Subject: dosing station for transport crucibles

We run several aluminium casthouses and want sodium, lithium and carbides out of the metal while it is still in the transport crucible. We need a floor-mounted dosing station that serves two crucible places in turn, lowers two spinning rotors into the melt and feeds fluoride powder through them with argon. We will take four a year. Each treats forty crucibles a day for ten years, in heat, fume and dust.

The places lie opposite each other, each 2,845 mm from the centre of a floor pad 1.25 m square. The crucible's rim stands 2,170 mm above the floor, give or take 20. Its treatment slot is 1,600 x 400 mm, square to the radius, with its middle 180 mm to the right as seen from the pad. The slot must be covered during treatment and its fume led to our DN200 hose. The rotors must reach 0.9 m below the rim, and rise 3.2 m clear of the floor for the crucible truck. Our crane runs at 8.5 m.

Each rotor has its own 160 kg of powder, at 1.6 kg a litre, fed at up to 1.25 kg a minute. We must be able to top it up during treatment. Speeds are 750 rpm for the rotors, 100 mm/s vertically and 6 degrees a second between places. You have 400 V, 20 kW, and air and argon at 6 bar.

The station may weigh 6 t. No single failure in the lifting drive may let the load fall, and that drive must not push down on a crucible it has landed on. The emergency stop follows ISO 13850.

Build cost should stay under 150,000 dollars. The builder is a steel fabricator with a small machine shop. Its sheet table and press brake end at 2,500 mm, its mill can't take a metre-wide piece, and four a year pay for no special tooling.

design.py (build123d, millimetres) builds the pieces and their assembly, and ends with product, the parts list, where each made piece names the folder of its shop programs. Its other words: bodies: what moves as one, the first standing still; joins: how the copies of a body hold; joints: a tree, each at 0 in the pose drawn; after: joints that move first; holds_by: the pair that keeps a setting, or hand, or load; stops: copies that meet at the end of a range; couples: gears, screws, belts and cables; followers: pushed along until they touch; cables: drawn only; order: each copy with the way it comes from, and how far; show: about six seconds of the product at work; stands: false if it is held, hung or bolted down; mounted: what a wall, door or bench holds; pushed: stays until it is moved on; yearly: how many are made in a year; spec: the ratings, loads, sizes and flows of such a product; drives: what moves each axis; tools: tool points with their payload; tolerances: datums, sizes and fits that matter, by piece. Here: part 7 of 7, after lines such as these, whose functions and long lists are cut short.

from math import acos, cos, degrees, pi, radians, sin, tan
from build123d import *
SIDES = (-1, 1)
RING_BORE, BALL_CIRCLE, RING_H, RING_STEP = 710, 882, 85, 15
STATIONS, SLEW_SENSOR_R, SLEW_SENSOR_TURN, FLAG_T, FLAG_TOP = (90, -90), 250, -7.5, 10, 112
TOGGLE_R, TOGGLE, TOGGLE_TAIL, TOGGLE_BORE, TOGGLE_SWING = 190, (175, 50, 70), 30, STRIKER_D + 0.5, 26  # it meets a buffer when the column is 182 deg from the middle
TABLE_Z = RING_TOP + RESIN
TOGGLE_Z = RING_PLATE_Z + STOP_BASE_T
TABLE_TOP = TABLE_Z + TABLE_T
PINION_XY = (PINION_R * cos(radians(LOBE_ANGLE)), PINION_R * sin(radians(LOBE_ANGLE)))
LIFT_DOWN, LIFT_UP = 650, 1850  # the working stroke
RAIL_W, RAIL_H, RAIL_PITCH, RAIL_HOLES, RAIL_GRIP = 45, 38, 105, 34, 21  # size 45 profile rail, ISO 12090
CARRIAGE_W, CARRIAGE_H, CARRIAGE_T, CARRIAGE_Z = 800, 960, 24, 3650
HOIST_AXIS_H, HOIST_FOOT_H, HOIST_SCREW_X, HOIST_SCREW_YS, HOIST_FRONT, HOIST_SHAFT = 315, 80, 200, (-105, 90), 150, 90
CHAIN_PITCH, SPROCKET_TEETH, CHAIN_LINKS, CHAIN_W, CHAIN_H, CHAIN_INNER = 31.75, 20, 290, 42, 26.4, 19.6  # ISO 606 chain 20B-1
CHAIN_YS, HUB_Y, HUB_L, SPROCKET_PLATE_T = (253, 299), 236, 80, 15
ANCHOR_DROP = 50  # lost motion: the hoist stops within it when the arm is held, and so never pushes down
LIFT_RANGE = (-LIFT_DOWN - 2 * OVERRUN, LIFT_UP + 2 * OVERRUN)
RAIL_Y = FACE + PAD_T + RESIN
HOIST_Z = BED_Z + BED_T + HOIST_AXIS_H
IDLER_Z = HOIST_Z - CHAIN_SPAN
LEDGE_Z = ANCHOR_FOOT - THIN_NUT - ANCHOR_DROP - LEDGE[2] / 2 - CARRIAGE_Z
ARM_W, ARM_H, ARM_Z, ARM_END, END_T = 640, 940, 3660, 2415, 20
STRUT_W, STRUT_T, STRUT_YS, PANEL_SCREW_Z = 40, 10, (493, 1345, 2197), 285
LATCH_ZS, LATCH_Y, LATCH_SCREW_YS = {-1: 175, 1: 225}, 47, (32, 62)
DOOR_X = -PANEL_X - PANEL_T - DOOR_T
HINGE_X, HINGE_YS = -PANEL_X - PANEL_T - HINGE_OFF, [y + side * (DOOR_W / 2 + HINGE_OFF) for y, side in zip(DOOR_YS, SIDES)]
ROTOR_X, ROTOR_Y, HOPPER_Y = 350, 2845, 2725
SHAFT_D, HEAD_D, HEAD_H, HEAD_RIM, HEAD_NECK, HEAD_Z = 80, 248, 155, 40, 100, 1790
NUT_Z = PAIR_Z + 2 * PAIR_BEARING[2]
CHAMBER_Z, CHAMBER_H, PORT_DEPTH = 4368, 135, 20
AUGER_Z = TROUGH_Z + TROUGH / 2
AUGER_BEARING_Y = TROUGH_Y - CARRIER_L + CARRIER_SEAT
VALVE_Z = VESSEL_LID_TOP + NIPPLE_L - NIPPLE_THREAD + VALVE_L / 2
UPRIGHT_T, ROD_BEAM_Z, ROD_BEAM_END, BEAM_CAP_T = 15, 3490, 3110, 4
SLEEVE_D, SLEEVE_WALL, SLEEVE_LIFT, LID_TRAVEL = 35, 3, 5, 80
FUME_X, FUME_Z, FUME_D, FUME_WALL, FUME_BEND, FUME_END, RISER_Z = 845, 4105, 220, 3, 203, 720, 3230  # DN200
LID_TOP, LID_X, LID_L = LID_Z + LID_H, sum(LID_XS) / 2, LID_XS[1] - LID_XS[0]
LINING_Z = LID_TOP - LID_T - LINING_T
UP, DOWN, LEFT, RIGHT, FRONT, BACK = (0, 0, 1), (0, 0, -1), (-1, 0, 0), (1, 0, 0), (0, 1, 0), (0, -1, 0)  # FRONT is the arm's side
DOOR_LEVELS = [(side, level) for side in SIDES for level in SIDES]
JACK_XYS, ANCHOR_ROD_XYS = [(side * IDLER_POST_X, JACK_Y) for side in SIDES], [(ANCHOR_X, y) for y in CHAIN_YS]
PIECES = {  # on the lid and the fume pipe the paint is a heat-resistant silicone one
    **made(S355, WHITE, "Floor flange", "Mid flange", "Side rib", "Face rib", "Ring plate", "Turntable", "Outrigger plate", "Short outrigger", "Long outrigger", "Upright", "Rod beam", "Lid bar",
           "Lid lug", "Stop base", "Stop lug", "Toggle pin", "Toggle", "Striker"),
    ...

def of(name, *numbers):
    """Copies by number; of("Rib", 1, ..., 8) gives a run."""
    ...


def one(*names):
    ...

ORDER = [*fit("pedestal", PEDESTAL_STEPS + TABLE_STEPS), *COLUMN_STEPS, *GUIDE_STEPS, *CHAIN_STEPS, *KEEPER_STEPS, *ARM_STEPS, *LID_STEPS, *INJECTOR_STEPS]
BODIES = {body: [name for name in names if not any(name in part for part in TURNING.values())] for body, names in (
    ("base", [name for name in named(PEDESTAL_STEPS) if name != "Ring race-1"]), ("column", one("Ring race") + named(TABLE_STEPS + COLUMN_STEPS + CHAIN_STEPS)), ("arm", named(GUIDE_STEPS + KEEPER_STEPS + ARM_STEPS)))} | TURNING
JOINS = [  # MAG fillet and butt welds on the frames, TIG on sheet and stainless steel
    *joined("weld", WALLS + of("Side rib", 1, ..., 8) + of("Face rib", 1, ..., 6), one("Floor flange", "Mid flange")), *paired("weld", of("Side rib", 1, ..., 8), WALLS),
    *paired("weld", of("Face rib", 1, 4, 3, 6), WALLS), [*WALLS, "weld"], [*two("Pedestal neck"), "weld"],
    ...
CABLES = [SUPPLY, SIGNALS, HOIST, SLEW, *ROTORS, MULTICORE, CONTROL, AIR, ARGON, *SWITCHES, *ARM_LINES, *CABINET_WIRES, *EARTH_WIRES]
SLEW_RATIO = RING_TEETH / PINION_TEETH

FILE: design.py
LIFT_PER_DEGREE = SPROCKET_TEETH * CHAIN_PITCH / 360
BOTH = list(zip((1, 2), SIDES))
POWDER_KG = 160

product = {
    "name": "Casthouse dosing station with two rotors",
    "yearly": 4,
    "pieces": PIECES,
    "bodies": BODIES,
    "joins": JOINS,
    "joints": [
        {"name": "slew", "type": "hinge", "on": "base", "moves": "column", "at": [0, 0, TABLE_Z - RING_H / 2], "axis": UP, "range": [-180, 180]},
        {"name": "pinion", "type": "hinge", "on": "column", "moves": "pinion", "at": [*PINION_XY, TABLE_TOP + 40], "axis": UP},
        {"name": "lift", "type": "slide", "on": "column", "moves": "arm", "at": [0, RAIL_Y + RAIL_H, CARRIAGE_Z], "axis": UP, "range": list(LIFT_RANGE)},
        {"name": "toggle", "type": "hinge", "on": "base", "moves": "toggle", "at": [-TOGGLE_R, 0, TOGGLE_Z + TOGGLE[2] / 2], "axis": UP, "range": [-TOGGLE_SWING, TOGGLE_SWING], "holds_by": "load"},
        *[{"name": f"anchor {k}", "type": "slide", "on": "arm", "moves": f"anchor {k}", "at": [*xy, CARRIAGE_Z + LEDGE_Z], "axis": UP, "range": [-ANCHOR_DROP, 0],
           "holds_by": "load"} for k, xy in enumerate(ANCHOR_ROD_XYS, 1)],  # the chains' pull presses the springs under the ledge
        {"name": "sprocket", "type": "hinge", "on": "column", "moves": "sprocket", "at": [0, HOIST_FRONT - 40, HOIST_Z], "axis": FRONT},
        {"name": "idler", "type": "hinge", "on": "column", "moves": "idler", "at": [0, HUB_Y + HUB_L / 2, IDLER_Z], "axis": FRONT},
        {"name": "lid", "type": "slide", "on": "arm", "moves": "lid", "at": [LID_X, ROTOR_Y, ROD_BEAM_Z], "axis": UP, "range": [0, LID_TRAVEL], "holds_by": "load"},
        *[{"name": f"rotor {k}", "type": "hinge", "on": "arm", "moves": f"rotor {k}", "at": [side * ROTOR_X, ROTOR_Y, NUT_Z], "axis": DOWN} for k, side in BOTH],  # forward tightens the rotor's threads
        *[{"name": f"doser {k}", "type": "hinge", "on": "arm", "moves": f"screw {k}", "at": [side * ROTOR_X, AUGER_BEARING_Y, AUGER_Z], "axis": BACK} for k, side in BOTH],  # forward carries powder to the chamber
        *[{"name": f"valve {k}", "type": "hinge", "on": "arm", "moves": f"ball {k}", "at": [side * ROTOR_X, HOPPER_Y - 70, VALVE_Z], "axis": FRONT, "range": [0, 90]} for k, side in BOTH],
        *[{"name": f"door {k}", "type": "hinge", "on": "arm", "moves": f"door {k}", "at": [HINGE_X, HINGE_YS[k - 1], ARM_Z], "axis": [0, 0, -side], "range": [0, 100], "holds_by": "hand",
           "after": {f"latch {n}": 90 for n in range(1, 5)}} for k, side in BOTH],
        *[{"name": f"latch {k}", "type": "hinge", "on": f"door {(k + 1) // 2}", "moves": f"latch {k}", "at": [DOOR_X - 7, STRUT_YS[1] + side * LATCH_Y, ARM_Z + level * LATCH_ZS[side]],
           "axis": [side * level, 0, 0], "range": [0, 90], "holds_by": of("Latch lever", k) + of("Latch", k)} for k, (side, level) in enumerate(DOOR_LEVELS, 1)]],
    "stops": [*[{"joint": "lift", "at": end, "between": ["Carriage-1", f"Buffer-{k}"]} for end, k in zip(LIFT_RANGE, (1, 3))],
              *[{"joint": "toggle", "at": side * TOGGLE_SWING, "between": ["Toggle-1", f"Buffer-{k + 4}"]} for k, side in BOTH],
              *[{"joint": f"anchor {k}", "at": end, "between": [f"{part}-{k}", "Anchor ledge-1"]} for k in (1, 2) for end, part in ((-ANCHOR_DROP, "Rod lock nut"), (0, "Anchor spring"))],
              {"joint": "lid", "at": 0, "between": ["Rod stop-1", "Rod bush-1"]}, {"joint": "lid", "at": LID_TRAVEL, "between": ["Rod sleeve-1", "Rod bush-1"]}],
    "followers": [{"joint": "toggle", "between": ["Toggle-1", "Striker-1"], "pushed": True}],
    "couples": [{"follows": "pinion", "drive": "slew", "ratio": SLEW_RATIO, "between": ["Pinion-1", "Ring gear-1"]},
                {"follows": "sprocket", "drive": "lift", "ratio": 1 / LIFT_PER_DEGREE, "between": ["Drive sprocket-1", "Chain anchor-1"], "belt": "Chain-1"},  # both chains run with the arm
                {"follows": "idler", "drive": "sprocket", "between": ["Idler sprocket-1", "Drive sprocket-1"], "belt": "Chain-2"}],
    "drives": [{"joint": "slew", "by": one("Slew gearmotor", "Slew shaft"), "rated": 4000, "peak": 5800, "speed": 6, "brake": True},
               {"joint": "lift", "by": one("Hoist gearmotor", "Hoist shaft"), "rated": 34000, "peak": 60000, "speed": 100, "brake": True},
               *[{"joint": f"rotor {k}", "by": of("Rotor motor", k) + of("Motor shaft", k), "rated": 55, "peak": 100, "speed": 4500} for k in (1, 2)],
               *[{"joint": f"doser {k}", "by": of("Doser gearmotor", k) + of("Doser shaft", k), "rated": 28, "peak": 45, "speed": 360} for k in (1, 2)],
               *[{"joint": f"valve {k}", "by": of("Valve actuator", k) + of("Valve ball", k), "rated": 100, "peak": 100, "speed": 90} for k in (1, 2)]],
    "tools": [{"on": f"Rotor head-{k}", "at": [side * ROTOR_X, ROTOR_Y, HEAD_Z], "payload_kg": POWDER_KG} for k, side in BOTH],  # the powder lies in the hopper and vessel above
    # Rail 400 V 3~: plant supply, 63 A, by the inlet in the pedestal's wall, SUPPLY (5G10), the main switch and the 50 A fuses on the terminal strip; all drives at their rating draw 39 A.
    # Rail 400 V switched: behind both 65 A contactors. It feeds the large inverters by 4G10, away from the braking resistor, and through the 10 A breaker the small ones and the blower's starter.
    # Stop: the stop button, and the plant's fence and stop buttons by the signal socket and SIGNALS (19 x 0.5), are inputs of the safety relay. It has the inverters ramp down,
    #   and after 0.5 s takes their torque off, drops both contactors and vents the arrester. The key switch or the desk resets it; start and jog come from the desk by SIGNALS.
    #   Each contactor has its own lead from the safety relay, for its coil and mirror contact. The relay's two torque-off channels and the controller's fieldbus are looped through all six inverters.
    # Earth: from the earth terminals, which stand on the gear plate, to the cabinet's door and the column, on to the pedestal, and by MULTICORE and the junction box to the arm.
    # Rail 24 V: the power supply, 10 A, for the controller, safety relay, lamp, filter fan, sensors, flow controllers and valves (6 A in all).
    # Air 6 bar and argon 6 bar: two bulkhead unions in the pedestal's wall, by the loop to the valve terminal, the arrester valve and the regulator.
    #   Each flow controller feeds one chamber, from whose tee the balance line runs to its vessel; the valve terminal feeds both pilot valves, and both purge nozzles by PTFE hose.
    # Hoist motor (4 kW, 8.5 A, peak 15 A) with its brake and encoder: large inverter 1 and the braking resistor, by HOIST (4G2.5 with two signal pairs).
    # Rotor motors (5.5 kW, 12.6 A, peak 23 A) with speed sensor and thermistor: large inverters 3 and 2, by ROTORS (4G2.5 with two signal pairs each).
    # Slew motor (0.55 kW, 1.6 A) with its brake and encoder: small inverter 1, by SLEW (4G1.5 with two signal pairs). The brake puts 744 Nm on the 820 Nm gearbox.
    # Doser motors (0.25 kW, 0.9 A): small inverters 2 and 3; blower (0.37 kW, 1.1 A): its starter; all by the terminal strip, MULTICORE (12G1.5) and the junction box.
    # Slew switches: controller inputs; lift switches: the limit inputs of large inverter 1; by SWITCHES (4 x 0.34) and the terminal strip.
    #   Each lift switch bars only the hoist's travel toward its own buffer, so the arm can always drive off it and the rotors run on. The lid switch bars lowering in the same way.
    # Level switches, pilot valves, flow controllers, the regulator's pressure switch and the valve terminal: the junction box's fieldbus module, by CONTROL (24 V and fieldbus).
    # Chain switches, lid switch, rail encoder, and the arrester valve with its pressure switch: that module's safe inputs and outputs, and so by CONTROL the safety relay.
    # Rail brakes: held open by air from the arrester valve, by one hose to each rail's pair. They close when 24 V or air fails, on a stop, when either chain switch sees its anchor sink (a chain broken or slack, the arm held),
    #   and when the rail encoder reads over 150 mm/s or parts from the hoist's encoder. The hoist runs only while the pressure switch shows them open; with the key held they open, and it may creep up.
    # Cables are tied together and to the frame about every 300
    "cables": CABLES,
    "order": ORDER,
    "show": [{"move": {"lift": 1200, "valve 1": 90, "valve 2": 90}, "seconds": 1.2}, {"move": {"slew": STATIONS[1], "valve 1": 0, "valve 2": 0}, "seconds": 1.3},
             {"move": {"lift": -LIFT_DOWN, "rotor 1": 360, "rotor 2": 360}, "seconds": 1.3},
             {"move": {"rotor 1": 2520, "rotor 2": 2520, "doser 1": 720, "doser 2": 720}, "seconds": 1.6, "steady": True},
             {"move": {"lift": 600, "rotor 1": 2880, "rotor 2": 2880}, "seconds": 1}, {"move": {"slew": STATIONS[0]}, "seconds": 1.6}],
    "tolerances": {"together": [["Carriage", "Anchor ledge"]]},
    "stands": False,
    "mounted": one("Floor flange"),  # on grout and twenty M24 anchors, which belong to the floor
    "spec": {"grams": 4_400_000, "volts": 400, "watts": 20_000,
             "flows": [*[{"of": "argon", "bar": 1, "in": [side * ROTOR_X, ROTOR_Y, CHAMBER_Z + CHAMBER_H + 25], "out": [side * ROTOR_X, ROTOR_Y, HEAD_Z + 5], "bore": 7} for side in SIDES],
                       {"of": "air", "bar": 0.01, "in": [FUME_X, ROTOR_Y, LINING_Z + 5], "out": [FUME_X, FUME_END + 10, FUME_Z], "bore": 190}]},
}
